**Hand-over: heavy-lift coaxial octocopter for aerial filming**

I visited a young company that hires out aerial film crews. Its present aircraft can't lift cinema cameras. It wants the first five of ours flying within five months, then about 50 a year through us.

What they need:

- Lifts 15 kg of camera and gimbal, hovering at that load on 4.5 kW for at least 12 minutes.
- Runs on the packs they own: four six-cell packs per flight, from 10 Ah (1.35 kg each) to 16 Ah (1.95 kg, 195 x 77 x 66 mm).
- With a 10 kg camera and the small packs it must take off below 25 kg, the limit of their permit.
- No more than 10 kg without packs.
- Packed in the van, standing on its own legs, it fits a bay 1.0 x 0.7 m and 0.9 m high. Two people get it ready in five minutes without tools.
- The gimbal hangs from a dovetail plate 38 mm wide and 50 mm long, with 45 degree flanks 3 mm high. Gimbal and camera reach 440 mm below that plate and mustn't touch the ground.
- The camera turns all the way round, so the landing gear must be out of the picture within 5 seconds of the command.
- Survives a 3 g landing at full load, on both sides at once.
- Losing one motor or one pack must still allow a controlled landing.
- One forgotten fastening or broken mount must not drop the camera.
- Works outdoors in sun and dust, and gets home through light rain.

Price: they'll pay about 15,000 euros without packs, so our parts and labour should stay under 6,500.

Our shop and its suppliers are the usual ones for small airframes: machining, sheet metal, welding, composites, printing, moulding, casting, electronics assembly and the trade catalogues.

**Design reasoning**

**What the full load asks**

1. **Loads.** I allow 7.9 kg for the empty aircraft. With 15 kg of camera and four 1.95 kg packs it weighs 30.7 kg, or 75 N a corner. With 10 kg and the small packs it weighs 23.3 kg.

2. **Propellers of 660 mm.** Ideal hover power is 4 x 75^1.5 / √(2 x 1.225 x 0.342) = 2.84 kW. At an assumed 63 % overall that is 4.5 kW. Propellers of 560 mm would need 5.3 kW. Larger ones would meet the skids of a leg that ran on to its full 71 degrees (decision 7).

3. **Motors and packs.** Each motor gets 563 W in full-load hover, about 1.5 N m at 3,100 rpm, which is its whole continuous rating. Its peak is 3 N m and 1,800 W. Thrust follows power to the 2/3, so full power would give about 2.2 times the weight, or 82 N a rotor. Torque rises with thrust, so the 3 N m peak may hold it to twice the weight, or 75 N a rotor. Two packs in series make 44.4 V, and two such pairs feed one board. Full power then draws 8 x 1,800 / 44.4 = 324 A; at 22.2 V it would be 649 A.

**Getting it into the van**

4. **The arms fold down.** Folded sideways toward each other, arms that reach about 500 mm from hinges only 300 mm apart would collide. Folded down, they hang beside the camera's space and end about 85 mm above the ground. The arms rise 8 degrees, which lifts the rotors 62 mm further out of the camera's view. The blades swing in along the arms. Disc springs pinch each root with 270 N between PTFE washers, so it stays where it is put.

5. **Two tubes an arm.** One round tube can turn in its clamp; two, 43 mm apart, can't. Each also carries one controller's leads. The tubes are 25 x 0.6 mm in 7075. At full power each bends with 82 N x 416 mm / 274 mm³ = 124 MPa. A carbon tube with a 1 mm wall would weigh 45 g against 49 g, so its price buys almost nothing.

6. **Hinge below, latch above.** Thrust presses each socket against its bracket, so the latch only stops the arm drooping. A quarter turn of the wing draws the socket home, and a sprung ball holds the wing at shut and at open. The hard case is an arm that is let go: I estimate 200 N m at the stop. That is about 6.8 kN on each heel, 15 mm from its pin, and 6,800 / (2 x 19.6) = 173 MPa of shear in a 5 mm pin. The pins are therefore hardened 420 steel and the brackets 7075.

**Legs that leave the picture**

7. **Two swinging legs.** Fixed legs would stand in every turn of the camera. These swing out 62 degrees, where the servos stop them. At the full 71 degrees their caps would pass only about 12 mm outside the lower blade tips, and a shaken leg could break a blade above the crew. Stopping short puts the skids 593 x sin 9° = 93 mm lower: under the blades, about 70 mm from their tips, but still above the clamp.

8. **A toggle takes the landing.** At 1 g each leg turns about its pivot with 151 N x 0.254 m = 38 N m, far beyond a 4 N m servo. So the crank goes 4 degrees past dead centre and the link comes to rest on the crank's shaft. The link pulls 38 / 0.039 = 1 kN for each g. A leg weighs on its pivot with an estimated 1.5 N m at most, and the crank turns more than twice as far as the leg, though at the worst point only 1.3 times as fast. Raising it should thus take about 1.2 N m at most at the crank, against 2 N m rated, and springs help. At 62 degrees the crank turns 1.5 times as fast as the leg, so the servo goes on holding up to 1.5 / 1.5 = 1 N m while the leg is up. The crank turns 147 degrees at 45 degrees a second: 3.3 s.

9. **Sizes at 3 g.** Struts of 22 x 0.6 mm in 7075 see 226 N x sin 27.5° x 559 mm / 210 mm³ = 278 MPa. The link pin is loaded in mid-span: 2,940 N x 80 mm / 4 / 92 mm³ = 640 MPa, so it is hardened steel. The leg pin is supported close to its loads, sees 1,540 N x 17.5 mm / 92 mm³ = 293 MPa and stays 7075. At the 32.4 kg as drawn, all three see 6 % more. 7075-T6 yields at about 480 MPa, hardened 420 at about 1,300.

10. **Beams from leg to leg.** Two milled beams carry the leg pivots and the crank shafts, so the thin plates needn't bear the legs' spread.

**Frame and camera mount**

11. **Two plates, 35 mm apart.** They hold the hinge brackets between them, and four braces tie them along the arm lines. Carbon plate is stiffer, but it costs several times as much and conducts, beside leads at 50 V. The price aim settles it: phenolic laminate, 2.5 mm thick, with machined metal where loads enter.

12. **The camera can't slide out or fall.** Four wire rope isolators carry the mount. At 3 g the camera puts 15 x 9.81 x 3 / 4 = 110 N on each, and the mount's own weight a few newtons more, against 180 N rated. Four slack steel loops round the beams catch the mount if they fail. With the clamp's knob slack or lost, its mouth opens only to 33.5 mm, under a 38 mm plate. Two screw heads and a sprung catch hold the plate's ends.

**Wiring**

13. **Supply.** Each pack pair has a 175 A fuse, and each controller has its own 60 A fuse. The power board is varnished and lies between a printed pan and lid.

14. **Leads through the hinges.** Each bundle has a loop with 58 mm of slack, of which folding takes 26. It is sleeved at the hinge and ends in a latching plug.

**Bought**

Motors, speed controllers, servos, flight electronics, connectors, isolators, springs, clips, bearings and screws.

**Making, at 50 aircraft a year**

- Plates, trays and deck: routed laminate, one set-up each, no tooling.
- Tubes: sawn; all but the masts are then drilled in jigs.
- Brackets, sockets, beams, clamps and leg fittings: milled. Posts, pins and bushes: turned.
- Latches: milled from glass-filled nylon. 400 a year don't justify waiting for a mould.
- Blades: injection moulded in glass-filled nylon, in two hands. They are twisted all over, which makes milling slow, and 800 a year can pay for the moulds.
- Skid caps: moulded foam. Grip strips: laser-cut rubber.
- Cover, pan, lid and hangers: printed in ASA.
- Power and lamp boards: FR4, from the electronics supplier.

**Assembly and service**

1. Dowel the brackets to the bottom plate. Add spacers, braces and the power board with its heavy leads already soldered.
2. Fit the beams, toggles, servos and legs, then the damping mount.
3. Close the top plate; fit the lid, deck, masts, cover and trays.
4. Build each arm aside, with its tube clamps loose. Pin both sockets, then tighten the clamps, so that each socket finds its own pin.
5. Plug in and tie the arm leads through the bottom plate's windows; fit the latches.
6. Check each motor's direction, then fit the propellers, balanced and whole.

The tube grommets are slit, so a controller comes out with its leads uncut.

**Check against the brief**

- 15 kg on 4.5 kW: missed as drawn. The pieces add up to about 9.1 kg, and the leads to an estimated 0.5 kg. At 9.6 kg empty it would take 4.5 x (32.4 / 30.7)^1.5 = 4.9 kW, which is also more than the motors may give for long, so the 1.7 kg over 7.9 kg must come off. Which pieces can give it up has still to be worked out, and the model doesn't have it yet. Even then 4.5 kW is to be tested, as the motors run at their full continuous rating.
- 12 minutes: to be tested. With the 16 Ah packs, 1.42 kWh x 80 % / 4.5 kW gives 15, or 14 at the 4.9 kW it takes as drawn. The 10 Ah packs miss it, with about 11 at this load, or 10 as drawn; will the buyer keep the 16 Ah ones for it?
- Customer's packs: met. The largest overhang the trays by 12 mm a side and 6 mm an end.
- Below 25 kg with a 10 kg camera: missed as drawn. It comes to 9.6 + 10 + 5.4 = 25.0 kg, with nothing to spare, so the excess must come off; that gives 23.3 kg, to be tested on the scales.
- 10 kg empty: to be tested on the scales. I allow 7.9 kg; as drawn it comes to about 9.6, which is under this limit by less than the estimated leads weigh.
- Van bay: met, 883 x about 560 mm and 795 mm high.
- Five minutes without tools: to be tested. Latches, blades and mast screws all work by hand.
- Dovetail plate: met; the clamp closes from 39.5 to 36.5 mm.
- 440 mm below the plate: met when standing. The clamp's face is 498 mm up, which leaves 58 mm less the plate's thickness. A 3 g landing can take about 35 of that (struts 17, isolators 9 before the steel loops draw taut, foam caps 9), so the gap is to be measured in the landing test.
- Legs away in 5 s: the time is met by calculation, 3.3 s. Whether skids stopped at 62 degrees stay out of a wide lens's picture is to be tested.
- 3 g landing: to be tested. Struts and pins hold by calculation (decision 9); beams, plates and glued joints need a proof load.
- One motor lost: to be tested before release. The remaining rotor gives 75 to 82 N for 75 N, so the pilot must land at once. To leave some for steering, the flight controller has yet to be set to ease this corner and its opposite to 60 N; the others then carry (300 - 2 x 60) / 2 = 90 N of 150. As drawn, at 32.4 kg, a corner needs 79 N, which the remaining rotor may not give, and the others carry (318 - 2 x 60) / 2 = 99 N.
- One pack lost: to be tested. The other pair must give about 100 A, or 110 A as drawn, within its 175 A fuse.
- Camera retention: met for a lost knob; the steel loops need a drop test.
- Sun, dust, light rain: to be tested. Motors and plugs aren't sealed.
- Five aircraft in five months: not shown; the moulds are the longest wait, and their maker must first name a delivery time.
- 6,500 euros: not costed. Laminate, aluminium tube and few moulds serve it, but bought parts, machining, moulds and labour must be priced before release.

Weak spots still open: the lower blade tips pass about 30 mm under the video transmitter, and glass-filled nylon bends more than carbon. Thrust lifts the tips toward it, so their rise at full power must be worked out; if it uses up the gap, the transmitter moves inboard of them. The arm's fold stop has no buffer. As its 200 N m is an estimate, an arm must be dropped on it, and a rubber pad added if pin or bracket gives.

design.py (build123d, millimetres) builds the pieces and their assembly, and ends with product, the parts list, where each made piece names the folder of its shop programs. Its other words: bodies: what moves as one, the first standing still; joins: how the copies of a body hold; joints: a tree, each at 0 in the pose drawn; stops: copies that meet at the end of a range; loops: pins that close a linkage; followers: pushed along until they touch; springs: their two ends; cables: drawn only; order: each copy with the way it comes from, and how far; show: about six seconds of the product at work; carries: the load of its use; yearly: how many are made in a year; spec: the ratings, loads, sizes and flows of such a product; drives: what moves each axis; tools: tool points with their payload; balances: it walks, flies, swims or balances. Part 1 of 3:

FILE: design.py
"""A heavy-lift coaxial octocopter with folding twin-tube arms and retracting twin-strut legs."""
from math import acos, atan2, cos, degrees, dist, hypot, pi, radians, sin, sqrt, tan

from build123d import *


# Screw holes
M3_CLEAR, M4_CLEAR, M6_CLEAR = 3.4, 4.5, 6.6
M3_CLOSE = 3.2
GLUE_GAP, LEAD_IN = 0.1, 0.5
REAMED_OVER = 0.03  # pins are ground bar, and run in holes reamed this much over
PIN_CHAMFER, POST_CHAMFER = 0.4, 0.3
DOWEL_D, DOWEL_LENGTH, PRESS_GRIP = 3, 6, 0.03
DOWEL_SLOT = (4.5, 3.1)  # of two dowels one stands in a round hole, and the other in a slot that points to it

# Legs, in the leg's frame: origin on the pivot, z up the struts, y along the skid
CAP_D, CAP_LENGTH, CAP_FLOOR = 38, 45, 7
SKID_D, SKID_LENGTH = 20, 516
STRUT_D, STRUT_Y, STRUT_X = 22, 40, -22
TUBE_WALL = 0.6
LEG_LEAN, LEG_LENGTH, LEG_SWING = 27.5, 593, 62  # the servos stop the legs here; at 71 the skid caps would pass 12 from the lower blade tips
LEG_X = 168
LEG_Z = CAP_D / 2 - STRUT_X * sin(radians(LEG_LEAN)) + LEG_LENGTH * cos(radians(LEG_LEAN))
LEG_PIN_D, LEG_PIN_LENGTH, LEG_GROOVE_D, LEG_PIN_BORE = 10, 98, 7, 5
HOLDER_R, HOLDER_TOP, HOLDER_FOOT, HOLDER_FLOOR, HOLDER_LUG = 13.5, 8, -34, 2.5, 10.6
HOLDER_WIDTH, HOLDER_EYE, HOLDER_BOLT_Z, HOLDER_WAY = 25, 8, -25, 19
LINK_PIN = (-43, -15)
TEE_R, TEE_SHOULDER, TEE_SPIGOT, TEE_BORE, TEE_SCREW_Z = 13.2, 14, 20, 14.5, 25
COLLAR_Z, COLLAR_D, COLLAR_HEIGHT, COLLAR_EAR, COLLAR_SLIT, COLLAR_SCREW_X = -186, 26, 8, 7, 2.2, 18
SPRING_D, SPRING_WIRE, SPRING_COIL = 7, 1, 95
STRUT_TOP = HOLDER_TOP - HOLDER_FLOOR
STRUT_LENGTH = LEG_LENGTH + STRUT_TOP - TEE_SHOULDER

# Leg drive, measured from the leg's pivot: x outboard, z up
LEG_DROP = 15
BEAM_Y, BEAM_T, BEAM_CHORD, BEAM_SCREWS = 19.5, 6, 5, (-98, -33, 28)
BEAM_POCKET = 4
BUSH_D, BUSH_GRIP, BUSH_FLANGE, PIVOT_COLLAR, PIVOT_BORE = 12, 0.05, (18, 1), (16, 9), 10.1
SPRING_POST = (16, 7)
CRANK_AT, CRANK_R, OVER_CENTRE = (-68, -24), 27, 4
CRANK_T, CRANK_HUB, CRANK_BOSS, CRANK_EYE, CRANK_PIN_D, CRANK_SHAFT_D = 20, 8.5, 7.5, 7, 8, 10
CRANK_WIDTH = 2 * (BEAM_Y - BUSH_FLANGE[1] - 0.2)
CRANK_BRIDGE, CRANK_KEY_Z, CRANK_KEY_LENGTH = 7, -14, 14
LINK_T, LINK_BACK, LINK_PLAY = 8, 18, 0.4
SERVO, SERVO_FLANGE, SERVO_NOSE, SERVO_BOSS = (40, 20, 38), 3, 8, (13, 1.5)  # a standard-size servo, whose case stands 8 beyond its lugs
SERVO_SPACER = 10
SERVO_Y = BEAM_Y + BEAM_T + SERVO_SPACER - SERVO_NOSE
SPLINE_TEETH, SPLINE_D, SPLINE_ROOT, SPLINE_LENGTH, SPLINE_PLAY = 25, 5.9, 5.4, 4.5, 0.02  # the 25T output spline of standard servos
SERVO_HOLES = [(x, z) for x in (-34, 14) for z in (-5, 5)]
SERVO_SCREWS = [(CRANK_AT[0] + x, CRANK_AT[1] + z) for x, z in SERVO_HOLES]

# Centre frame
PLATE_T, THIN_T, GAP = 2.5, 2, 35
BOTTOM_Z = LEG_Z + LEG_DROP
FLOOR_Z = BOTTOM_Z + PLATE_T
TOP_Z = FLOOR_Z + GAP + PLATE_T
DISC_R, ROOT_X, LOBE_WIDTH, LOBE_BLEND = 174, 209, 78, 50
WING = (440, 132)
ARM_ANGLES = (45, 135, 225, 315)
SPACER_D, SPACER_THREAD = 6, 8
PORT_D, PORTS, VENT_X = 28, ((40, 114), (100, 42)), (150, 160)
HATCH_R = 65  # over the power board
ARM_WINDOW_X, ARM_WINDOW = 141, (62, 60, 16)  # the arm plugs are reached through it
BRACE_X, BRACE_T, BRACE_BAR = (100, 183), 6, 3.2


def quartered(*points):
    """Each point in all four quadrants."""
    return sorted({(sx * x, sy * y) for x, y in points for sx in (1, -1) for sy in (1, -1)})


FRAME_SPACERS = quartered((48, 161), (161, 48), (76, 36))

# Arm root, in the arm's frame: origin on the bracket's face, on top of the bottom plate
DIHEDRAL, TUBE_D, TUBE_Y, TUBE_Z, TUBE_END = 8, 25, 21.5, 24.5, 385
HINGE, HINGE_PIN_D, HINGE_PIN_LENGTH, HINGE_GROOVE_D, ARM_FOLD = (5, 5), 5, 37, 4, 90
BRACKET_DEPTH, BRACKET_WIDTH, BRACKET_WINDOW, BRACKET_WINDOW_Z = 14, 32, (20, 24), 16
BRACKET_SCREWS = ((-10, 13), (-10, -13))
BRACKET_DOWELS, BRACKET_PORT = ((-10, 6), (-10, -6)), (8, 12)
BRACKET_MOUTH, BRACKET_FLARE = 1, (7, 3)  # the window is bevelled at its back, and flared toward the tube, where the sleeved leads slide
# An arm that is let go falls on its stop with 5.7 J, 200 N m at most: 6.8 kN at each heel, 15 from the pin, 170 MPa of shear in the pin and 260 of bending in the toe
BRACKET_TOE, TOE_GAP = (3, 12), 0.5  # the toe hangs clear of the bottom plate's edge, and stops the folded arm
BRACKET_WALL = GAP - BRACKET_WINDOW_Z - BRACKET_WINDOW[1] / 2
SOCKET_R, SOCKET_WIDTH, SOCKET_LENGTH, SOCKET_FLOOR, SOCKET_WAY, SOCKET_SCREW_X = 15.5, 31.4, 27, 4, 24, 15
LUG_WIDTH, LUG_PLAY, LUG_DEPTH, LUG_FLAT = 20, 0.6, 28, 23.5
LUG_ARCH_X, LUG_ARCH_R, LUG_ARCH = 12.5, 12, 1  # so that only the lug's heel meets the toe
LIP_DEPTH, LIP_WIDTH, LIP_TOP = 4, 8, 23
LATCH_X, LATCH_HEIGHT, LATCH_HUB, LATCH_GRIP, LATCH_NOSE, LATCH_TAIL = -9, 18, 8.5, 7, (14, 8.5), (-16, 3)
LATCH_HOOK_Z, LATCH_GROOVE_Z, LATCH_STEP_Z = 5, 10.5, 13.5
LATCH_CATCH, LATCH_RAMP, LATCH_TURN = LIP_DEPTH - LATCH_X, -17, 90
LIP_FACE_Z = GAP + PLATE_T + LATCH_HOOK_Z - 0.2
DETENT_R, STOP_PIN_LENGTH, LATCH_NOTCH, DIMPLE = 6.5, 12, 3, 1.2
DETENT_D, DETENT_GRIP, DETENT_LENGTH, DETENT_BALL, DETENT_STROKE = 4, 0.08, 5, 3, 0.8
DETENT_AT, STOP_PIN_AT = (LATCH_X, -DETENT_R), (LATCH_X, DETENT_R)
DETENT_SINK = DETENT_LENGTH - PLATE_T + 0.1
SHOULDER_D, SHOULDER_HOLE, SHOULDER_LENGTH, SHOULDER_THREAD = 5, 5.1, 14, 5
DISC_SPRING, LATCH_SPRING = (10, 5.2), 1  # three discs DIN 2093 C10 in series, 1.65 free and 0.75 flat, hold a latch on its detent with 57 N
SHOULDER_SINK = 2  # the shoulder stands in a counterbore, so that its thread isn't bent
ROOF_CLEAR = 0.4  # the stop pins place the top plate within 0.1; shoulders and detents pass through it with this much room
TUBE_LENGTH = TUBE_END - SOCKET_FLOOR
GROMMET_BORE, GROMMET_LENGTH, GROMMET_SLIT = 8, 6, 0.1

# Pod: origin on the rotor axis between the plates, x outward along the tubes
POD_X, POD_GAP, POD_HALF, POD_TAIL, POD_NOSE = 443, 30, 36, -98, 48
CLAMP_X, CLAMP_T, CLAMP_GAP, CLAMP_BOLTS = (-93, -63), 6, 0.8, (-37.5, 0, 37.5)
CLAMP_PORTS, CLAMP_PORT_D = ((-6.2, 9.5), (6.2, 9.5)), 6
MOUNT_X, MOUNT_PILLAR, MOUNT_WEB, MOUNT_WINDOW = (-36, 31), (5.5, 7), 1.6, (32, 24)
MOUNT_Y = POD_HALF - MOUNT_PILLAR[1] / 2
ESC, ESC_SCREWS, PHASE_PITCH, PHASE_PLUG = (68, 14, 31), (-20, 20), 8, (7, 8)
LAMP_X, LAMP_Y, LAMP_D, LAMP_BOARD, LAMP_TAB, BOARD_T = 40, 13, 10, (40, POD_GAP - 0.4), 12, 1.6
POD_FACE = POD_GAP / 2 + THIN_T
MOTOR_D, MOTOR_HEIGHT, MOTOR_PCD, HUB_PCD = 77, 28, 32, 20
MOTOR_SHAFT_D, MOTOR_RING, MOTOR_BEARINGS, MOTOR_TEETH, MOTOR_MAGNETS = 8, (9, 19), (3, 14), 24, 28
PHASE_WAY_R, PHASE_WAY_ANGLE, PHASE_WAY, PHASE_EXIT = 27.5, 35, (10, 26), (5, 13)  # the motor's plug passes through the pod plate

# Propeller
PROP_D, PIVOT_R, HUB_T, HUB_WIDTH, HUB_D, HUB_CAP_T, HUB_CAP_R = 660, 25, 6.5, 14, 27, 2.5, 14.5
PIVOTS = [(0, PIVOT_R), (0, -PIVOT_R)]
ROOT_T, ROOT_R, BLADE_TOE = 6, 11, 2
ROOT_BUSH_D, WASHER_T = 8, 1
BLADE_SPRING = 1.8  # three discs DIN 2093 A10 in series, 2.25 free and 1.5 flat, pinch a blade with 270 N, so that it rocks only over 3.8 N m
HUB_SINK = SHOULDER_LENGTH - 2 * WASHER_T - ROOT_T - HUB_CAP_T - BLADE_SPRING
BLADE_SWING = (204, 220)  # until its trailing or its leading edge meets the hub's screws
BLADE_LENGTH = PROP_D / 2 - PIVOT_R
# From the pivot, leading edge, trailing edge, pitch angle, thickness
BLADE_ROWS = ((10, 7, -7, 0, 4.6), (31, 10, -20, 12, 4.4), (52, 11.5, -37, 18, 3.8), (73, 12, -43, 19, 3.4), (110, 12.5, -37, 17, 3),
              (170, 12.5, -29, 14, 2.4), (240, 12, -21, 10.5, 1.8), (BLADE_LENGTH, 11, -14, 8.5, 1.3))
BLADE_LAND, BLADE_CAMBER = 1, 0.035
BLADE_RIB = ((9, 0, 6.5, 2.5), (28, 1.2, 5, 3), (58, 1.8, 1.5, 1))  # from the pivot, height of its middle, half its width and half its depth
AEROFOIL = ((0, 0, 0), (0.04, 1.1, 0.3), (0.3, 1.5, 1.7), (0.65, 0.3, 1.1), (1, 0, 0))  # share of the chord, of the thickness and of the camber

# Trays
TRAY_X, TRAY, TRAY_POST_X, TRAY_POST_Y = 173, (130, 184), (116, 213), 58
TRAY_HOLES = [(x - TRAY_X, side * TRAY_POST_Y) for x in TRAY_POST_X for side in (1, -1)]
GRIP, GRIP_CORNER, GRIP_Y = (104, 14, 2), 2, (-79, -26, 26, 79)
STRAP_Y, STRAP_WIDTH, STRAP_T, STRAP_X, STRAP_SLOT, STRAP_RISE = 19, 20, 1.5, 59, 4, 26
TRAY_POST_LENGTH = 2 * GAP + PLATE_T
TRAY_Z = TOP_Z + GAP

# Deck, cover and masts
DECK_POST_LENGTH = 41
DECK_Z = TOP_Z + DECK_POST_LENGTH
DECK_CORNERS = ((0, -104, 18), (31, -86, 30), (65, -82, 10), (69, -59, 25), (83, -44, 8), (83, 44, 8), (69, 59, 25), (65, 82, 10), (31, 86, 30), (0, 104, 18))
COVER_HOLES = quartered((74, 0))
DECK_POSTS = quartered((0, 95), (58, 72)) + COVER_HOLES
COVER_R, COVER_WALL, COVER_EAVE, COVER_RIDGE, COVER_BOSS = 65, 1, 25, (30, 32), (27, 35)
COVER_EAR = (10, 4)
MASTS = ((65, -41, 60), (-65, -41, -60), (0, 83, 180))  # each with the way that its lead takes into the cover
MAST_D, MAST_WALL, MAST_LENGTH, MAST_FOLD = 5, 1, 114, 90
FOOT_BASE, FOOT_SCREW_X, FOOT_STEP, FOOT_CHEEK = (28, 10, 4), 11, 7, 4.5
KNUCKLE, KNUCKLE_SEAT = (8, 9, 21), 12
MAST_PIVOT_Z = FOOT_STEP + KNUCKLE[1] / 2
MAST_FLOOR = KNUCKLE[2] - KNUCKLE[1] / 2 - KNUCKLE_SEAT
SEAT_D, SEAT_T, SEAT_BOSS, PUCK_D, PUCK_T = 20, 3, (9, 10), 60, 9

# Under the frame
DAMPER_R, DAMPERS, DAMPER_POST, DAMPER_HEIGHT = 108, quartered((46, 85)), (8, 31), 27
# With 15 kg, 200 below the plate, each isolator bears 39 N at rest, 87 N at 0.3 g across the frame and 115 N in a 3 g landing; it is rated at 180 N
DAMPING_T, DAMPER_ROPE = 4, 3.2
TETHERS, TETHER_D, TETHER_R, TETHER_RISE = quartered((34, BEAM_Y + BEAM_T / 2)), 1.5, 5, 16
TETHER_HOLES = [(x, y + side * TETHER_R) for x, y in TETHERS for side in (1, -1)]
DAMPING_Z = BOTTOM_Z - DAMPER_POST[1] - DAMPER_HEIGHT
# The clamp takes an Arca-Swiss plate, 38 wide and 50 long, with 45 degree flanks 3 high
DOVETAIL_WIDTH, DOVETAIL_DEPTH, DOVETAIL_LAND, FLARE_ANGLE = 39, 3, 0.5, 30
RELEASE_T, RELEASE_SIDE, RELEASE_Y, RELEASE_RAMP, RELEASE_SCREWS = 10, -24, (-28, 32), 2, quartered((10, 23))
RELEASE_POCKET, RELEASE_FLOOR, TONGUE_WIDTH, TONGUE_END = ((-21.5, -19), (1, 19)), 2.5, 16, -50
LIP_Y, FLARE_Y, END_STOPS = (-21, 25), -16, ((-8, 28.25), (8, 28.25))
JAW_X, JAW_T, JAW_SHUT, JAW_OPEN, JAW_GUIDES, JAW_SPRINGS, JAW_SPRING = 16, 8, 2.5, 0.5, (-15, 15), (-7.5, 7.5), (4, 8)  # the jaw shuts to 36.5
KNOB_D, KNOB_NECK, KNOB_THREAD = 24, (9, 23), (6, 18)
CATCH_AT, CATCH_WIDTH, CATCH_NOSE, CATCH_TAIL, CATCH_BITE, CATCH_LIFT = (-44, -6.5), 7, 18, 20, 4, 14
CATCH_SLOT, CATCH_SLOT_END, CATCH_HOLE = (CATCH_WIDTH + 0.3, 7.5), -21.5, 3.1
CATCH_SPRING_Y, CATCH_SPRING, CATCH_SPRING_SEAT, SPRING_HOLE = 8, 8, 1, JAW_SPRING[0] + 0.4
RELEASE_FACE, JAW_Z = JAW_X - JAW_SHUT, -RELEASE_T / 2
JAW_SINK = SHOULDER_LENGTH - JAW_T - JAW_SHUT - JAW_OPEN
CATCH_TOP = CATCH_SLOT[1] - RELEASE_T - CATCH_AT[1]
CATCH_SPRING_Z = CATCH_TOP + CATCH_SPRING_SEAT - CATCH_SPRING
HANGER_Y, HANGER_LEG, HANGER_SCREWS, WHIP_DROOP, WHIP_D = 158, (40, 38, 3), ((-10, 9), (10, 9)), 26, 2.5

# Between the plates
HUB_BOARD, HUB_CORNER, HUB_BOARD_T, HUB_STANDOFF, HUB_SCREWS = 112, 28, 2.5, 10, quartered((50, 0), (0, 50))
BOARD_TOP, ROOF = HUB_STANDOFF + HUB_BOARD_T, GAP + PLATE_T
GUARD_WALL, LID_T, LID_LAP, LID_NOTCH, LID_SCREWS, LID_STANDOFF, LID_STUD = 0.9, 1.1, 3, (58, 18), [p for p in HUB_SCREWS if p[0]], ROOF - BOARD_TOP, 6
ARM_PLUG_R, SERVO_PLUG_X, FEED_Y, SERVO_FEED_Y, SIGNAL_PLUG_Y, VIDEO_PLUG = 38, 41, 42, 31, -27, (0, -34)
PACK_PAD_Y, PACK_PAD_D, ESC_PAD_R, ESC_PAD_Y = 10, 8.4, 52, (-14, -5, 5, 14)
ARM_SOCKET_AT, ARM_SOCKET, ARM_SOCKET_SCREWS, ARM_PLUG_NOSE, ARM_PLUG_GRIP = (108, 14), (18, 18, 10), ((-13, -5), (-13, 5)), 8, 12
BARB_X, BARB, BARB_WIDTH = -5, 0.6, 6
LOOP_R, SLEEVE_R = 14, 28  # the loop in an arm's leads has 58 of slack, of which folding takes 26
TIE_X, TIE, TIE_TONGUE, TIE_NOTCH, BUNDLE_R = 126, (2.5, 1), 10, 1.8, 3.8
PLUG_AT, PLUG, PLUG_MOUTH, PLUG_SCREWS, PLUG_POLE_Y, PACK_LEAD_Z = (200, 38), (28, 24, 15), (22, 11, 5), quartered((7, 0)), 6, 8
FUSE_X, FUSE, FUSE_SCREWS, FUSE_LEAD_Y = 148, (20, 38, 14), quartered((0, 8)), 13
SENSOR_AT, SENSOR = (108, 22), (10, 20, 22)
REGULATOR_Y, REGULATOR = 84, (51, 34, 13)
VIDEO_X, VIDEO, ANTENNA_X = 122, (52, 36, 9), 188

BASE = (Align.CENTER, Align.CENTER, Align.MIN)
HANG = (Align.CENTER, Align.CENTER, Align.MAX)


def turned(point, angle, about=(0, 0)):
    """A point of the plane, turned about the origin and then shifted."""
    c, s = cos(radians(angle)), sin(radians(angle))
    return about[0] + point[0] * c - point[1] * s, about[1] + point[0] * s + point[1] * c


def heading(a, b):
    return degrees(atan2(b[1] - a[1], b[0] - a[0]))


# The toggle: with the leg down, the crank lies folded back under its link, just past dead centre.
LINK_END = turned(LINK_PIN, LEG_LEAN)
CRANK_ANGLE = heading(LINK_END, CRANK_AT) + OVER_CENTRE
CRANK_PIN = turned((CRANK_R, 0), CRANK_ANGLE, CRANK_AT)
LINK_LENGTH, LINK_ANGLE = dist(CRANK_PIN, LINK_END), heading(CRANK_PIN, LINK_END)
LINK_UP = turned(LINK_PIN, LEG_LEAN + LEG_SWING)
LINK_REACH = dist(CRANK_AT, LINK_UP)
CRANK_SWING = round(CRANK_ANGLE - heading(CRANK_AT, LINK_UP) - degrees(acos((CRANK_R**2 + LINK_REACH**2 - LINK_LENGTH**2) / (2 * CRANK_R * LINK_REACH))))
SPRING_FOOT = turned((STRUT_X + COLLAR_SCREW_X, COLLAR_Z), LEG_LEAN)
SPRING_LENGTH = dist(SPRING_FOOT, SPRING_POST)


def outline(*corners):
    """The outline that a string takes anticlockwise round circles (x, y, radius); a negative radius is a hollow, 0 a sharp corner."""
    normals = [atan2(b[1] - a[1], b[0] - a[0]) - acos((a[2] - b[2]) / dist(a[:2], b[:2])) for a, b in zip(corners, corners[1:] + corners[:1])]

    def on(corner, angle):
        return corner[0] + corner[2] * cos(angle), corner[1] + corner[2] * sin(angle)

    with BuildSketch() as sketch:
        with BuildLine():
            for k, corner in enumerate(corners):
                arrive, leave = normals[k - 1], normals[k]
                if corner[2]:
                    sweep = (leave - arrive) % (2 * pi) - (2 * pi if corner[2] < 0 else 0)
                    ThreePointArc(on(corner, arrive), on(corner, arrive + sweep / 2), on(corner, leave))
                Line(on(corner, leave), on(corners[(k + 1) % len(corners)], leave))
        make_face()
    return sketch.sketch


def rounded(*corners):
    """A polygon of corners (x, y, radius), anticlockwise."""
    with BuildSketch() as sketch:
        Polygon(*[c[:2] for c in corners], align=None)
        for x, y, radius in corners:
            if radius:
                fillet(sketch.vertices().sort_by_distance((x, y, 0))[0], radius)
    return sketch.sketch


def lead_in(d, size=LEAD_IN):
    """The chamfer at the mouth of a bore."""
    with BuildPart() as cone:
        Cone(d / 2 - size, d / 2 + size, 2 * size, align=HANG)
    return cone.part


def both_faces(plane, width, *points):
    """Places that look out of each face of a piece which lies about this plane."""
    return [plane * Pos(x, y) * turn * Pos(0, 0, width / 2) for x, y in points for turn in (Location(), Rot(180, 0, 0))]


def between(a, b, radius=0):
    """A rectangle from corner to corner."""
    return rounded((a[0], a[1], radius), (b[0], a[1], radius), (b[0], b[1], radius), (a[0], b[1], radius))


def hollows(sketch, test):
    return [v for v in sketch.vertices() if test(v.X, v.Y)]


# ---------------------------------------------------------------- centre frame
def at_brackets(*points):
    return [turned((ROOT_X + x, y + side * TUBE_Y), a) for a in ARM_ANGLES for side in (1, -1) for x, y in points]


BRACKET_HOLES, LATCH_HOLES, DETENT_HOLES, STOP_PIN_HOLES = (at_brackets(*points) for points in (BRACKET_SCREWS, [(LATCH_X, 0)], [DETENT_AT], [STOP_PIN_AT]))
BEAM_DOWELS = quartered((LEG_X, BEAM_Y + BEAM_T / 2))
DOWEL_HOLES = at_brackets(BRACKET_DOWELS[0]) + BEAM_DOWELS[2:]
ARM_SOCKET_HOLES = [turned((ARM_SOCKET_AT[0] + x, y + side * ARM_SOCKET_AT[1]), a) for a in ARM_ANGLES for side in (1, -1) for x, y in ARM_SOCKET_SCREWS]
BRACE_HOLES = [turned((x, 0), a) for a in ARM_ANGLES for x in BRACE_X]
BEAM_HOLES = quartered(*[(LEG_X + x, BEAM_Y + BEAM_T / 2) for x in BEAM_SCREWS])
SUPPLY_HOLES = quartered(*[(PLUG_AT[0] + x, PLUG_AT[1]) for x, _ in PLUG_SCREWS], *[(FUSE_X, y) for _, y in FUSE_SCREWS]) + ARM_SOCKET_HOLES
HANGER_HOLES = quartered(*[(x, HANGER_Y - y) for x, y in HANGER_SCREWS])
INNER_POSTS, OUTER_POSTS = (quartered((x, TRAY_POST_Y)) for x in TRAY_POST_X)


def frame_outline():
    """A disc with a lobe for each arm."""
    with BuildSketch() as sketch:
        Circle(DISC_R)
        for angle in ARM_ANGLES[:2]:
            RectangleRounded(2 * ROOT_X, LOBE_WIDTH, 1.5, rotation=angle)
        fillet(hollows(sketch, lambda x, y: abs(hypot(x, y) - DISC_R) < 0.01 and abs(y) > 1), LOBE_BLEND)
    return sketch.sketch


def make_top_plate():
    with BuildPart() as plate:
        with BuildSketch():
            add(frame_outline())
            Circle(HATCH_R, mode=Mode.SUBTRACT)
            with Locations(*quartered(*PORTS)):
                Circle(PORT_D / 2, mode=Mode.SUBTRACT)
            for x in VENT_X:
                with PolarLocations(x, 4, ARM_ANGLES[0]):
                    SlotOverall(38, 4, rotation=90, mode=Mode.SUBTRACT)
            with Locations(*quartered((FUSE_X - 8, 0))):  # under the trays
                RectangleRounded(44, 50, 10, mode=Mode.SUBTRACT)
        extrude(amount=PLATE_T)
        with Locations(*FRAME_SPACERS, *BRACKET_HOLES, *BRACE_HOLES, *DECK_POSTS, *INNER_POSTS):
            Hole(M3_CLEAR / 2)
        with Locations(*LATCH_HOLES):
            Hole((SHOULDER_D + ROOF_CLEAR) / 2)
        with Locations(*DETENT_HOLES):
            Hole((DETENT_D + ROOF_CLEAR) / 2)
        with Locations(*STOP_PIN_HOLES):
            Hole(M3_CLOSE / 2)
    return plate.part


def arm_window():
    """In the arm's direction. Under each plug a notched tongue reaches into it, for the tie round the plug's leads."""
    with BuildSketch() as window:
        with Locations((ARM_WINDOW_X, 0)):
            RectangleRounded(*ARM_WINDOW)
        with Locations(*[(TIE_X, side * ARM_SOCKET_AT[1]) for side in (1, -1)]):
            with Locations((TIE_TONGUE / 2, 0)):
                RectangleRounded(ARM_WINDOW[0] / 2, TIE_TONGUE, 2, align=(Align.MAX, Align.CENTER), mode=Mode.SUBTRACT)
            with GridLocations(0, TIE_TONGUE, 1, 2):
                Circle(TIE_NOTCH)
        fillet(hollows(window, lambda x, y: x < TIE_X - TIE_TONGUE and abs(abs(abs(y) - ARM_SOCKET_AT[1]) - TIE_TONGUE / 2) < 0.01), 2)
    return window.sketch


def make_bottom_plate():
    with BuildPart() as plate:
        with BuildSketch() as sketch:
            add(frame_outline())
            with PolarLocations(ROOT_X, 4, ARM_ANGLES[0]):  # room for the brackets' toes
                Rectangle(2 * (BRACKET_TOE[0] + TOE_GAP), 2 * LOBE_WIDTH, mode=Mode.SUBTRACT)
            RectangleRounded(*WING, 10)
            fillet(hollows(sketch, lambda x, y: abs(abs(y) - WING[1] / 2) < 0.01 and abs(x) < DISC_R), 8)
            for angle in ARM_ANGLES:  # windows and lead ways
                add(arm_window(), rotation=angle, mode=Mode.SUBTRACT)
            with Locations(*quartered((98, 0))):
                RectangleRounded(68, 22, 8, mode=Mode.SUBTRACT)
            with Locations(*quartered((193, 0))):
                RectangleRounded(40, 32, 8, mode=Mode.SUBTRACT)
            with Locations(*quartered((30, 118))):
                Circle(12, mode=Mode.SUBTRACT)
            with Locations(*quartered((0, REGULATOR_Y))):
                RectangleRounded(REGULATOR[0] - 12, REGULATOR[1] - 12, 4, mode=Mode.SUBTRACT)
            RectangleRounded(86, 86, 16, mode=Mode.SUBTRACT)
            with Locations(*BEAM_DOWELS[:2]):
                SlotOverall(*DOWEL_SLOT, mode=Mode.SUBTRACT)
            with PolarLocations(ROOT_X + BRACKET_DOWELS[1][0], 4, ARM_ANGLES[0]):
                with Locations(*[(0, BRACKET_DOWELS[1][1] + side * TUBE_Y) for side in (1, -1)]):
                    SlotOverall(*DOWEL_SLOT, rotation=90, mode=Mode.SUBTRACT)
        extrude(amount=PLATE_T)
        with Locations(*FRAME_SPACERS, *BRACKET_HOLES, *BRACE_HOLES, *BEAM_HOLES, *OUTER_POSTS, *HUB_SCREWS, *HANGER_HOLES, *SUPPLY_HOLES):
            Hole(M3_CLEAR / 2)
        with Locations(*DAMPERS):
            Hole(M4_CLEAR / 2)
        with Locations(*DOWEL_HOLES):
            Hole((DOWEL_D + REAMED_OVER) / 2)
    return plate.part


def make_brace():
    """Two posts and a tie, drawn flat: it hangs the payload from the top of an arm's root."""
    half = BRACE_T / 2
    inner, outer = BRACE_X
    with BuildPart() as brace:
        with BuildSketch():
            add(rounded((inner - half, 0, 0), (inner + half, 0, 0), (outer - half, GAP - BRACE_BAR, 3.5), (outer - half, 0, 0), (outer + half, 0, 0),
                        (outer + half, GAP, 0), (outer - half, GAP, 0), (inner + half, BRACE_BAR, 3.5), (inner + half, GAP, 0), (inner - half, GAP, 0)))
        extrude(amount=half, both=True)
        with Locations(*[Pos(x, y) * Rot(turn, 0, 0) for x in BRACE_X for y, turn in ((0, 90), (GAP, -90))]):
            Hole(1.5, SPACER_THREAD)
    return brace.part


def tapped_post(length):
    with BuildPart() as post:
        Cylinder(SPACER_D / 2, length, align=BASE)
        chamfer(post.edges().filter_by(GeomType.CIRCLE), POST_CHAMFER)
        with Locations(Plane.XY.offset(length), Plane.XY.rotated((180, 0, 0))):
            Hole(1.5, SPACER_THREAD)
    return post.part


def sleeve(outer, bore, length):
    with BuildPart() as tube:
        Cylinder(outer / 2, length, align=BASE)
        Hole(bore / 2)
    return tube.part


def drilled_post(d, bore, length):
    with BuildPart() as post:
        Cylinder(d / 2, length, align=BASE)
        chamfer(post.edges().filter_by(GeomType.CIRCLE), POST_CHAMFER)
        Hole(bore / 2)
    return post.part


def make_spacer():
    return tapped_post(GAP)


def make_deck_post():
    return tapped_post(DECK_POST_LENGTH)


def make_tray_post():
    return tapped_post(TRAY_POST_LENGTH)


def make_nose_post():
    return drilled_post(SPACER_D, M3_CLOSE, POD_GAP)


def make_damper_post():
    return drilled_post(DAMPER_POST[0], M4_CLEAR, DAMPER_POST[1])


def board_outline():
    with BuildSketch() as sketch:
        Rectangle(HUB_BOARD, HUB_BOARD)
        chamfer(sketch.vertices(), HUB_CORNER)
    return sketch.sketch


def make_power_board():
    with BuildPart() as board:
        extrude(board_outline(), amount=HUB_BOARD_T)
        with Locations(*HUB_SCREWS):
            Hole(M3_CLOSE / 2)
        with Locations(*quartered((0, PACK_PAD_Y))):
            Hole(PACK_PAD_D / 2)
        with Locations(*[turned((ESC_PAD_R, y), a) for a in ARM_ANGLES for y in ESC_PAD_Y]):
            Hole(1.5)
    return board.part


def make_board_pan():
    """Shuts in the power board's underside; the standoffs pass through its floor, and four small holes drain it."""
    with BuildPart() as pan:
        extrude(board_outline(), amount=HUB_STANDOFF - 0.3)
        offset(amount=-GUARD_WALL, openings=pan.faces().sort_by(Axis.Z)[-1], kind=Kind.INTERSECTION)
        with Locations(*HUB_SCREWS):
            Hole(3.4)
        with Locations(*quartered((32, 32))):
            Hole(1)
    return pan.part


def make_hatch_lid():
    """Keeps rain and dropped screws off the power board; a ring centres it in the hatch. The leads of the avionics rise through its notches, beyond the board's edge."""
    with BuildPart() as lid:
        Cylinder(HATCH_R + LID_LAP, LID_T, align=BASE)
        with BuildSketch():
            Circle(HATCH_R - 0.3)
            Circle(HATCH_R - 0.3 - GUARD_WALL, mode=Mode.SUBTRACT)
        extrude(amount=-2)
        with PolarLocations(LID_NOTCH[0], 4):
            Box(HATCH_R, LID_NOTCH[1], GAP, align=(Align.MIN, Align.CENTER, Align.CENTER), mode=Mode.SUBTRACT)
        with Locations(*LID_SCREWS):
            Hole(M3_CLEAR / 2)
    return lid.part


def make_tray():
    with BuildPart() as tray:
        with BuildSketch():
            RectangleRounded(*TRAY, 6)
            for y, count in ((-52.5, 7), (0, 8), (52.5, 7)):
                with Locations(*[(-44 + 12 * k, y) for k in range(count)]):
                    SlotOverall(32, 6, rotation=90, mode=Mode.SUBTRACT)
            with Locations(*quartered((STRAP_X, STRAP_Y))):
                SlotOverall(STRAP_WIDTH + 5, STRAP_SLOT, rotation=90, mode=Mode.SUBTRACT)
        extrude(amount=THIN_T)
        with Locations(*TRAY_HOLES):
            Hole(M3_CLEAR / 2)
    return tray.part


def make_grip_strip():
    with BuildPart() as strip:
        with BuildSketch():
            RectangleRounded(*GRIP[:2], GRIP_CORNER)
        extrude(amount=GRIP[2])
    return strip.part


def make_strap():
    """A loop through the tray's slots: drawn snug under the tray, slack above it, with its buckle lying outboard."""
    edge, snug = STRAP_X - STRAP_SLOT / 2, 0.03
    inside = edge + snug
    bends = ((-edge, 0, snug), (edge, 0, snug), (inside - 7, 7, 7), (12, STRAP_RISE - 12, 12), (-inside + 20, STRAP_RISE - 20, 20))
    with BuildPart() as strap:
        with BuildSketch(Plane.XZ):
            add(outline(*[(x, z, r + STRAP_T) for x, z, r in bends]))
            add(outline(*bends), mode=Mode.SUBTRACT)
        extrude(amount=STRAP_WIDTH / 2, both=True)
        with BuildSketch(Plane.XY.offset(7)):
            with Locations((inside + 15.5, 0)):
                RectangleRounded(30, STRAP_WIDTH + 8, 4)
                with GridLocations(13, 0, 2, 1):
                    RectangleRounded(9, STRAP_WIDTH + 1, 1.5, mode=Mode.SUBTRACT)
        extrude(amount=4)
    return strap.part


FOOT_HOLES = [(x + side * FOOT_SCREW_X, y) for x, y, _ in MASTS for side in (1, -1)]
DECK_WAY = (0, -38)


def make_deck():
    corners = DECK_CORNERS + tuple((-x, y, r) for x, y, r in DECK_CORNERS[-2:0:-1])
    with BuildPart() as deck:
        with BuildSketch():
            add(rounded(*corners))
            with Locations(DECK_WAY):
                SlotOverall(46, 16, mode=Mode.SUBTRACT)
            RectangleRounded(44, 28, 4, mode=Mode.SUBTRACT)  # under the flight controller
        extrude(amount=THIN_T)
        with Locations(*DECK_POSTS, *FOOT_HOLES):
            Hole(M3_CLEAR / 2)
    return deck.part


def make_cover():
    with BuildPart() as cover:
        for wall, mode in ((0, Mode.ADD), (COVER_WALL, Mode.SUBTRACT)):
            inset = wall / cos(radians(30))
            for radius, z in ((COVER_R - inset, 0), (COVER_R - inset, COVER_EAVE - wall), (COVER_RIDGE[0], COVER_RIDGE[1] - wall)):
                with BuildSketch(Plane.XY.offset(z)):
                    RegularPolygon(radius, 6)
            loft(ruled=True, mode=mode)
        with BuildSketch(Plane.XY.offset(COVER_RIDGE[1])):
            RegularPolygon(COVER_BOSS[0], 6)
        extrude(amount=COVER_BOSS[1] - COVER_RIDGE[1])
        with BuildSketch(Plane.XY.offset(COVER_RIDGE[1] - COVER_WALL)):
            RegularPolygon(COVER_BOSS[0] - 2, 6)
        extrude(amount=COVER_BOSS[1] - COVER_RIDGE[1], mode=Mode.SUBTRACT)
        with BuildSketch():  # ears, screwed from above into two of the deck's posts
            SlotCenterToCenter(dist(*COVER_HOLES), COVER_EAR[0])
            RegularPolygon(COVER_R - COVER_WALL / 2, 6, mode=Mode.SUBTRACT)
            with Locations(*COVER_HOLES):
                Circle(M3_CLEAR / 2, mode=Mode.SUBTRACT)
        extrude(amount=COVER_EAR[1])
        with PolarLocations(COVER_R * cos(radians(30)), 3, 90):  # ways for the antenna leads
            Box(8, 6, 5, align=BASE, mode=Mode.SUBTRACT)
    return cover.part


def make_mast_foot():
    """A base with a step and a cheek; the thumb screw clamps the mast's knuckle to the cheek."""
    face = KNUCKLE[0] / 2
    with BuildPart() as foot:
        with BuildSketch():
            RectangleRounded(*FOOT_BASE[:2], 3)
        extrude(amount=FOOT_BASE[2])
        for end, height in ((face, FOOT_STEP), (-face, FOOT_STEP + KNUCKLE[1])):
            with BuildSketch():
                add(between((-face - FOOT_CHEEK, -FOOT_BASE[1] / 2), (end, FOOT_BASE[1] / 2)))
            extrude(amount=height)
        with GridLocations(2 * FOOT_SCREW_X, 0, 2, 1):
            Hole(1.5)
        with Locations(Plane.YZ * Pos(0, MAST_PIVOT_Z)):
            Hole(1.5)
    return foot.part


def make_mast_knuckle():
    """About its pivot. It folds toward +y; its square heel stops it upright, and its side when folded."""
    half, top = KNUCKLE[1] / 2, MAST_FLOOR + KNUCKLE_SEAT
    with BuildPart() as knuckle:
        with BuildSketch(Plane.YZ):
            add(rounded((-half, -half, 0), (half, -half, half + 0.1), (half, top, 0), (-half, top, 0)))
            Circle(M3_CLOSE / 2, mode=Mode.SUBTRACT)
        extrude(amount=KNUCKLE[0] / 2, both=True)
        with Locations((0, 0, top)):
            Hole((MAST_D + GLUE_GAP) / 2, KNUCKLE_SEAT)
            add(lead_in(MAST_D + GLUE_GAP), mode=Mode.SUBTRACT)
    return knuckle.part


def make_mast():
    return sleeve(MAST_D, MAST_D - 2 * MAST_WALL, MAST_LENGTH)


def make_puck_seat():
    with BuildPart() as seat:
        Cylinder(SEAT_D / 2, SEAT_T, align=BASE)
        Cylinder(SEAT_BOSS[0] / 2, SEAT_BOSS[1], align=HANG)
        Cylinder((MAST_D + GLUE_GAP) / 2, SEAT_BOSS[1], align=HANG, mode=Mode.SUBTRACT)
    return seat.part


def make_puck():
    with BuildPart() as puck:
        with BuildSketch(Plane.XZ):
            add(rounded((0, 0, 0), (PUCK_D / 2 - 10, 0, 0), (PUCK_D / 2, 3, 1), (PUCK_D / 2, PUCK_T - 2, 2), (PUCK_D / 4, PUCK_T, 20), (0, PUCK_T, 0)))
        revolve(axis=Axis.Z)
    return puck.part


def make_damping_plate():
    with BuildPart() as plate:
        with BuildSketch():
            Circle(DAMPER_R)
            with BuildSketch(mode=Mode.PRIVATE) as windows:
                Circle(DAMPER_R - 7)
                spoke = ((44, 30), (68, 110), (40, 110), (26, 60))
                half = [*spoke, (0, 44), *[(-x, y) for x, y in spoke[::-1]]]
                Polygon(*half, *[(-x, -y) for x, y in half], align=None, mode=Mode.SUBTRACT)
                fillet(windows.vertices(), 6)
            add(windows.sketch, mode=Mode.SUBTRACT)
        extrude(amount=DAMPING_T)
        with Locations(*DAMPERS):
            Hole(M4_CLEAR / 2)
        with Locations(*RELEASE_SCREWS, *TETHER_HOLES):
            Hole(M3_CLEAR / 2)
    return plate.part


def make_isolator():
    """Two bars and four loops of wire rope."""
    bar = (26, 10, 7)
    with BuildPart() as isolator:
        with Locations((0, 0, bar[2] / 2), (0, 0, DAMPER_HEIGHT - bar[2] / 2)):
            Box(*bar)
        with Locations(*[(x, 0, DAMPER_HEIGHT / 2) for x in (-10, -5, 5, 10)]):
            Torus((DAMPER_HEIGHT - bar[2]) / 2 + 0.5, DAMPER_ROPE / 2, rotation=(0, 90, 0))
        Hole(2)
    return isolator.part


def make_tether():
    """A slack loop through the damping plate and round a leg beam's lower chord: it catches the payload if the isolators fail."""
    with BuildPart() as tether:
        with BuildSketch(Plane.YZ, mode=Mode.PRIVATE) as loop:
            with Locations((0, (TETHER_RISE - DAMPING_T) / 2)):
                SlotCenterToCenter(TETHER_RISE + DAMPING_T, 2 * TETHER_R, rotation=90)
        with BuildSketch():
            with Locations((0, TETHER_R)):
                Circle(TETHER_D / 2)
        sweep(path=loop.sketch.wire())
        with Locations((0, TETHER_R, 1)):
            Cylinder(1.8, 6, align=BASE)
    return tether.part


def dovetail_lip(side, back):
    """The lip under one side of the clamp, out to x = back. Toward the entry it flares, which also lifts a plate that is offered too low."""
    root, tip = side * DOVETAIL_WIDTH / 2, side * (DOVETAIL_WIDTH / 2 - DOVETAIL_DEPTH)
    height = DOVETAIL_DEPTH + DOVETAIL_LAND
    with BuildPart() as lip:
        with Locations(((tip + back) / 2, LIP_Y[0], -RELEASE_T)):
            Box(abs(back - tip), LIP_Y[1] - LIP_Y[0], height, align=(Align.CENTER, Align.MIN, Align.MAX))
        for angle in (0, side * FLARE_ANGLE):
            with BuildSketch(Plane(Pos(root, FLARE_Y, -RELEASE_T) * Rot(0, 0, angle) * Rot(90, 0, 0))):
                Polygon((0, 0), (tip - root, -DOVETAIL_DEPTH), (tip - root, -height), (-root / 2, -height), (-root / 2, 0), align=None)
            extrude(amount=LIP_Y[1] - LIP_Y[0], both=True, mode=Mode.SUBTRACT)
    return lip.part


def make_quick_release():
    """The clamp's body with its fixed lip. The plate slides in from the tail, under the safety catch, up to two screw heads."""
    (rear, front), half = RELEASE_Y, TONGUE_WIDTH / 2
    face = Plane.YZ.offset(RELEASE_FACE)
    with BuildPart() as release:
        with BuildSketch():
            add(rounded((-half, TONGUE_END, 0), (half, TONGUE_END, 0), (half, rear, 3.5), (RELEASE_FACE, rear, 0), (RELEASE_FACE, front, 3), (RELEASE_SIDE, front, 3),
                        (RELEASE_SIDE, rear, 3), (-half, rear, 3.5)))
        extrude(amount=-RELEASE_T)
        add(dovetail_lip(-1, RELEASE_SIDE))
        with BuildSketch(Plane.YZ):
            Polygon((TONGUE_END, -RELEASE_T), (TONGUE_END + RELEASE_RAMP / tan(radians(FLARE_ANGLE)), -RELEASE_T), (TONGUE_END, RELEASE_RAMP - RELEASE_T), align=None)
        extrude(amount=half, both=True, mode=Mode.SUBTRACT)
        extrude(between(*RELEASE_POCKET, 3.5), amount=RELEASE_FLOOR - RELEASE_T, mode=Mode.SUBTRACT)
        with BuildSketch(Plane.XY.offset(-RELEASE_T)):
            with Locations((0, TONGUE_END)):
                RectangleRounded(CATCH_SLOT[0], 2 * (CATCH_SLOT_END - TONGUE_END), 3.2)
        extrude(amount=CATCH_SLOT[1], mode=Mode.SUBTRACT)
        with Locations((0, CATCH_AT[0] + CATCH_SPRING_Y, -RELEASE_T)):
            Cylinder(SPRING_HOLE / 2, CATCH_SLOT[1] + CATCH_SPRING_SEAT, align=BASE, mode=Mode.SUBTRACT)
        with Locations(*RELEASE_SCREWS, *END_STOPS):
            Hole(1.5)
        with Locations(face * Pos(*CATCH_AT)):
            Hole((DOWEL_D - PRESS_GRIP) / 2)
        with Locations(face * Pos(0, JAW_Z)):
            Hole(KNOB_THREAD[0] / 2, RELEASE_FACE + 1)
        with Locations(*[face * Pos(y, JAW_Z) for y in JAW_GUIDES]):
            CounterBoreHole(2, (SHOULDER_D + REAMED_OVER) / 2, JAW_SINK, RELEASE_FACE)
        with Locations(*[face * Pos(y, JAW_Z) for y in JAW_SPRINGS]):
            Hole(SPRING_HOLE / 2, JAW_SPRING[1])
    return release.part


def make_clamp_jaw():
    """Slides on two shoulder screws, whose heads keep it from opening far enough to drop the plate."""
    back = Plane.YZ.offset(JAW_X + JAW_T)
    with BuildPart() as jaw:
        with BuildSketch(Plane.XY.offset(-RELEASE_T)):
            add(between((JAW_X, LIP_Y[0]), (JAW_X + JAW_T, LIP_Y[1])))
        extrude(amount=RELEASE_T - 0.3)
        add(dovetail_lip(1, JAW_X + JAW_T))
        with Locations(back * Pos(0, JAW_Z)):
            Hole(M6_CLEAR / 2)
        with Locations(*[back * Pos(y, JAW_Z) for y in JAW_GUIDES]):
            Hole(SHOULDER_HOLE / 2)
    return jaw.part


def make_clamp_knob():
    (d, length), (neck, reach) = KNOB_THREAD, KNOB_NECK
    with BuildPart() as knob:
        add(spun((0, -length), (d / 2, -length), (d / 2, 0), (neck / 2, 0), (neck / 2, reach), (KNOB_D / 2, reach), (KNOB_D / 2, reach + 10), (0, reach + 10)))
        with Locations((0, 0, reach)):
            with PolarLocations(KNOB_D / 2 + 1.5, 8):
                Cylinder(3, 10, align=BASE, mode=Mode.SUBTRACT)
    return knob.part


def make_safety_catch():
    """A pawl, about its pivot. The entering plate lifts it by its ramp, and it drops behind the middle of the plate's end.
    A plate that slides back pushes below the pivot, and so holds it shut; a finger on its tail, through the damping plate's window, lets go.
    The slot's ceiling stops its tail when shut, and its nose when open."""
    brow = (CATCH_TOP - CATCH_NOSE * sin(radians(CATCH_LIFT))) / cos(radians(CATCH_LIFT))
    with BuildPart() as catch:
        with BuildSketch(Plane.YZ):
            add(rounded((-CATCH_TAIL, CATCH_TOP - 2.5, 1), (CATCH_NOSE, -RELEASE_T - CATCH_BITE - CATCH_AT[1], 0), (CATCH_NOSE, brow, 0), (-DOWEL_D, CATCH_TOP, 0),
                        (-CATCH_TAIL, CATCH_TOP, 1)))
            Circle(CATCH_HOLE / 2, mode=Mode.SUBTRACT)
        extrude(amount=CATCH_WIDTH / 2, both=True)
        with Locations((0, CATCH_SPRING_Y, CATCH_SPRING_Z)):
            Cylinder(SPRING_HOLE / 2, CATCH_SPRING, align=BASE, mode=Mode.SUBTRACT)
    return catch.part


WHIP_ROOT = (4, -6, -3.5)


def whip_place(side):
    return Pos(side * WHIP_ROOT[0], *WHIP_ROOT[1:]) * Rot(0, side * (90 + WHIP_DROOP), 0)


def make_hanger():
    """Hangs under the frame's edge: the status lamp and receiver whips at the tail, the flight camera at the nose."""
    half, drop, thick = HANGER_LEG[0] / 2, *HANGER_LEG[1:]
    with BuildPart() as hanger:
        with BuildSketch(Plane.YZ):
            add(rounded((14, 0, 0), (-11, 0, 0), (-11, -8, 1), (0, -8, 0), (0, -12, 0), (thick, -12, 0), (thick, -8, 2), (14, -8, 1)))
        extrude(amount=14, both=True)
        with BuildSketch(Plane.XZ):
            add(rounded((-half, -drop, 8), (half, -drop, 8), (half, 0, 0), (-half, 0, 0)))
        extrude(amount=-thick)
        with Locations(*HANGER_SCREWS):
            Hole(1.15, 8)
        with Locations(whip_place(1), whip_place(-1)):
            Cylinder(WHIP_D / 2 + 0.1, 20, align=BASE, mode=Mode.SUBTRACT)
        with Locations(*[Pos(side * (WHIP_ROOT[0] + 1), WHIP_ROOT[1], WHIP_ROOT[2] - 0.5) * Rot(-90, 0, 0) for side in (1, -1)]):  # lead ways
            Cylinder(1.1, 21, align=BASE, mode=Mode.SUBTRACT)
    return hanger.part

# ---------------------------------------------------------------- arms
def make_hinge_bracket():
    ear, (toe, drop), bore = 2 * HINGE[1], BRACKET_TOE, HINGE_PIN_D + REAMED_OVER
    with BuildPart() as bracket:
        with BuildSketch(Plane.XZ):
            add(outline((-BRACKET_DEPTH, 0, 0), (-toe, 0, 0), (-toe, -drop, 0), (0, -drop, 0), (*HINGE, HINGE[1]), (2.1, ear + 2.1, -2.1), (0, GAP, 0), (-BRACKET_DEPTH, GAP, 0)))
            with Locations(HINGE):
                Circle(bore / 2, mode=Mode.SUBTRACT)
            with Locations((-BRACKET_DEPTH / 2, GAP / 2)):
                RectangleRounded(*BRACKET_PORT, 3.5, mode=Mode.SUBTRACT)
        extrude(amount=BRACKET_WIDTH / 2, both=True)
        Box(ear + 1, LUG_WIDTH + LUG_PLAY, GAP, align=(Align.MIN, Align.CENTER, Align.CENTER), mode=Mode.SUBTRACT)
        with BuildSketch(Plane.YZ):
            with Locations((0, BRACKET_WINDOW_Z)):
                RectangleRounded(*BRACKET_WINDOW, 4)
        extrude(amount=-BRACKET_DEPTH, mode=Mode.SUBTRACT)
        chamfer(bracket.faces().sort_by(Axis.X)[0].inner_wires()[0].edges(), BRACKET_MOUTH)
        with Locations(Plane.YZ * Pos(0, TUBE_Z)):
            add(lead_in(*BRACKET_FLARE), mode=Mode.SUBTRACT)
        with Locations(*both_faces(Plane.XZ, BRACKET_WIDTH, HINGE)):
            add(lead_in(bore), mode=Mode.SUBTRACT)
        for face in (Plane.XY.offset(GAP), Plane.XY.rotated((180, 0, 0))):
            with Locations(*[face * Pos(x, y) for x, y in BRACKET_SCREWS]):
                Hole(1.5, SPACER_THREAD)
        with Locations((LATCH_X, 0, GAP)):
            CounterBoreHole(2, SHOULDER_HOLE / 2, SHOULDER_SINK, GAP / 2)
        with Locations((*DETENT_AT, GAP)):
            Hole((DETENT_D - DETENT_GRIP) / 2, DETENT_SINK)
        with Locations((*STOP_PIN_AT, GAP), *[Pos(x, y) * Rot(180, 0, 0) for x, y in BRACKET_DOWELS]):
            Hole((DOWEL_D - PRESS_GRIP) / 2, GAP / 2)
    return bracket.part


def level(x, z):
    """A point of the arm's level frame, in the socket's frame."""
    return turned((x, z - TUBE_Z), -DIHEDRAL)


def make_socket():
    pad = SOCKET_WIDTH / 2
    lip_foot = level(LIP_DEPTH, TUBE_Z + SOCKET_R / cos(radians(DIHEDRAL)) + LIP_DEPTH * tan(radians(DIHEDRAL)))
    with BuildPart() as socket:
        with BuildSketch(Plane.YZ) as section:
            add(outline((pad, -3, 0), (pad, 3, 0), (0, 0, SOCKET_R), (-pad, 3, 0), (-pad, -3, 0), (0, 0, SOCKET_R)))
            Rectangle(LUG_WIDTH, LUG_DEPTH, align=(Align.CENTER, Align.MAX))
            Rectangle(LIP_WIDTH, 24, align=(Align.CENTER, Align.MIN))
            fillet(hollows(section, lambda x, y: abs(hypot(x, y) - SOCKET_R) < 0.01 and abs(x) < LUG_WIDTH / 2 + 0.01), 3.5)
        extrude(amount=SOCKET_LENGTH, both=True)
        with BuildSketch(Plane.XZ):
            add(rounded((*level(0, 0), HINGE[0] + 1), (*level(LUG_FLAT, 0), 2), (SOCKET_LENGTH, -SOCKET_R, 0), (SOCKET_LENGTH, SOCKET_R, 0),
                        (*lip_foot, 2.1), (*level(LIP_DEPTH, TUBE_Z + LIP_TOP), 1), (*level(0, TUBE_Z + LIP_TOP), 1)))
            with Locations(level(*HINGE)):
                Circle((HINGE_PIN_D + REAMED_OVER) / 2, mode=Mode.SUBTRACT)
            with Locations(level(LUG_ARCH_X, LUG_ARCH - LUG_ARCH_R)):
                Circle(LUG_ARCH_R, mode=Mode.SUBTRACT)
        extrude(amount=SOCKET_WIDTH, both=True, mode=Mode.INTERSECT)
        with Locations(Plane.YZ.offset(SOCKET_LENGTH)):
            CounterBoreHole(SOCKET_WAY / 2, (TUBE_D + GLUE_GAP) / 2, SOCKET_LENGTH - SOCKET_FLOOR)
            add(lead_in(TUBE_D + GLUE_GAP), mode=Mode.SUBTRACT)
        with Locations(Plane.XZ * Pos(SOCKET_SCREW_X, 0)):
            Hole(1.5)
        with Locations(*both_faces(Plane.XZ, LUG_WIDTH, level(*HINGE))):
            add(lead_in(HINGE_PIN_D + REAMED_OVER), mode=Mode.SUBTRACT)
        with BuildSketch(Plane(Rot(0, DIHEDRAL, 0) * Pos(LATCH_X, 0, LIP_FACE_Z - TUBE_Z))):  # the lip's face is an arc about the latch's pivot
            add(between((LATCH_CATCH - 1, -LIP_WIDTH), (LATCH_CATCH + 3, LIP_WIDTH)))
            Circle(LATCH_CATCH, mode=Mode.SUBTRACT)
        extrude(amount=LIP_TOP, mode=Mode.SUBTRACT)
    return socket.part


LATCH_SEAT = SHOULDER_LENGTH - SHOULDER_SINK - PLATE_T - LATCH_SPRING
DIMPLES = [turned((0, -DETENT_R), -angle) for angle in (0, LATCH_TURN)]


def make_latch():
    """A wing that turns its hook round the socket's lip: a ramp draws the arm home, and an arc holds it.
    A notch in the hub lies round the stop pin, and the detent's ball drops into a dimple at shut and at open."""
    wing = outline((LATCH_TAIL[0], 0, LATCH_TAIL[1]), (0, 0, LATCH_HUB + 0.5), (LATCH_NOSE[0], 0, LATCH_NOSE[1]), (0, 0, LATCH_HUB + 0.5))
    stop = -DOWEL_D / 2 - 0.01
    with BuildPart() as latch:
        with BuildSketch(Plane.XY.offset(LATCH_GROOVE_Z)):
            add(wing)
        extrude(amount=LATCH_STEP_Z - LATCH_GROOVE_Z)
        with BuildSketch(Plane.XY.offset(LATCH_HOOK_Z)) as hook:
            with Locations((LATCH_NOSE[0], 0)):
                Circle(LATCH_NOSE[1])
            Circle(LATCH_CATCH + 0.01, mode=Mode.SUBTRACT)
            Rectangle(LATCH_CATCH + 0.01, LATCH_CATCH, rotation=LATCH_RAMP, align=(Align.MIN, Align.MAX), mode=Mode.SUBTRACT)
            fillet(hollows(hook, lambda x, y: abs(y) > LIP_WIDTH / 2 + 1), 1.5)
        extrude(amount=LATCH_GROOVE_Z - LATCH_HOOK_Z)
        with BuildSketch(Plane.XY.offset(LATCH_STEP_Z)):
            add(outline((LATCH_TAIL[0], 0, LATCH_TAIL[1] - 1), (0, 0, LATCH_GRIP), (LATCH_NOSE[0] - 1, 0, LATCH_NOSE[1] - 3), (0, 0, LATCH_GRIP)))
        extrude(amount=LATCH_HEIGHT - LATCH_STEP_Z)
        Cylinder(LATCH_HUB, LATCH_GROOVE_Z, align=BASE)
        with BuildSketch() as notch:
            add(between((stop, stop), (LATCH_CATCH, LATCH_CATCH)))
            Circle(DETENT_R + stop - 0.2, mode=Mode.SUBTRACT)
            fillet(hollows(notch, lambda x, y: hypot(x, y) < DETENT_R), 1.4)
        extrude(amount=LATCH_NOTCH, mode=Mode.SUBTRACT)
        with Locations(*DIMPLES):
            Cone(DIMPLE, 0, DIMPLE, align=BASE, mode=Mode.SUBTRACT)
        with Locations((0, 0, LATCH_HEIGHT)):
            CounterBoreHole(SHOULDER_HOLE / 2, 5.25, LATCH_HEIGHT - LATCH_SEAT)
    return latch.part


def make_detent_body():
    with BuildPart() as cup:
        Cylinder(DETENT_D / 2, DETENT_LENGTH, align=BASE)
        with Locations((0, 0, DETENT_LENGTH)):
            Hole(DETENT_BALL / 2 + 0.02, DETENT_LENGTH - 0.5)
    return cup.part


def make_detent_ball():
    with BuildPart() as ball:
        Sphere(DETENT_BALL / 2)
    return ball.part


def grooved_pin(d, length, groove_d, grip, clip, bore=0):
    """A pin about its middle, with a clip groove outside each end of the grip."""
    with BuildPart() as pin:
        Cylinder(d / 2, length)
        chamfer(pin.edges().filter_by(GeomType.CIRCLE), PIN_CHAMFER)
        with Locations(*[(0, 0, side * (grip + clip) / 2) for side in (1, -1)]):
            Cylinder(d / 2, clip, mode=Mode.SUBTRACT)
            Cylinder(groove_d / 2, clip)
        if bore:
            Hole(bore / 2)
    return pin.part


HINGE_GRIP, HINGE_GROOVE = BRACKET_WIDTH + 0.2, 0.8
LEG_GRIP, LEG_GROOVE = 2 * STRUT_Y + HOLDER_LUG + 0.2, 1


def make_hinge_pin():
    """Hardened steel, for the blow of an arm that is let go."""
    return grooved_pin(HINGE_PIN_D, HINGE_PIN_LENGTH, HINGE_GROOVE_D, HINGE_GRIP, HINGE_GROOVE)


def make_arm_tube():
    with BuildPart() as tube:
        Cylinder(TUBE_D / 2, TUBE_LENGTH, align=BASE)
        Hole(TUBE_D / 2 - TUBE_WALL)
        with Locations(Plane.XZ * Pos(0, SOCKET_SCREW_X - SOCKET_FLOOR)):
            Hole(M3_CLOSE / 2)
    return tube.part


CLAMP_HOLES = [(x, y) for x in CLAMP_X for y in CLAMP_BOLTS]
POD_BOLTS = CLAMP_HOLES + [(x, side * MOUNT_Y) for x in MOUNT_X for side in (1, -1)] + [(POD_NOSE, 0)]
MOTOR_HOLES = [turned((MOTOR_PCD / 2, 0), a) for a in ARM_ANGLES]
HUB_HOLES = [turned((HUB_PCD / 2, 0), a) for a in ARM_ANGLES]


def make_pod_plate():
    with BuildPart() as plate:
        with BuildSketch() as sketch:
            add(rounded((POD_TAIL, -POD_HALF, 0), (MOUNT_X[1] + 7, -POD_HALF, 5), (POD_NOSE + 8, 0, 9), (MOUNT_X[1] + 7, POD_HALF, 5), (POD_TAIL, POD_HALF, 0)))
            with Locations(*[(x, 0) for x in CLAMP_X]):
                RectangleRounded(2 * (CLAMP_X[0] - POD_TAIL), 2 * CLAMP_BOLTS[-1] + 9, 3.5)
            fillet(hollows(sketch, lambda x, y: abs(abs(y) - POD_HALF) < 0.01 and POD_TAIL + 1 < x < MOUNT_X[0]), 2)
            Circle(11, mode=Mode.SUBTRACT)  # shaft, phase lead and cooling ways
            for angle in (PHASE_WAY_ANGLE, 180):
                with PolarLocations(PHASE_WAY_R, 1, angle):
                    RectangleRounded(*PHASE_WAY, 2, mode=Mode.SUBTRACT)
            with Locations((-47, 0)):
                SlotOverall(16, 6, mode=Mode.SUBTRACT)
            with Locations((LAMP_X + BOARD_T / 2, 0)):
                SlotCenterToCenter(LAMP_TAB, BOARD_T + 0.2, rotation=90, mode=Mode.SUBTRACT)
        extrude(amount=THIN_T)
        with Locations(*POD_BOLTS):
            Hole(M3_CLOSE / 2)
        with Locations(*MOTOR_HOLES):
            Hole(M4_CLEAR / 2)
    return plate.part
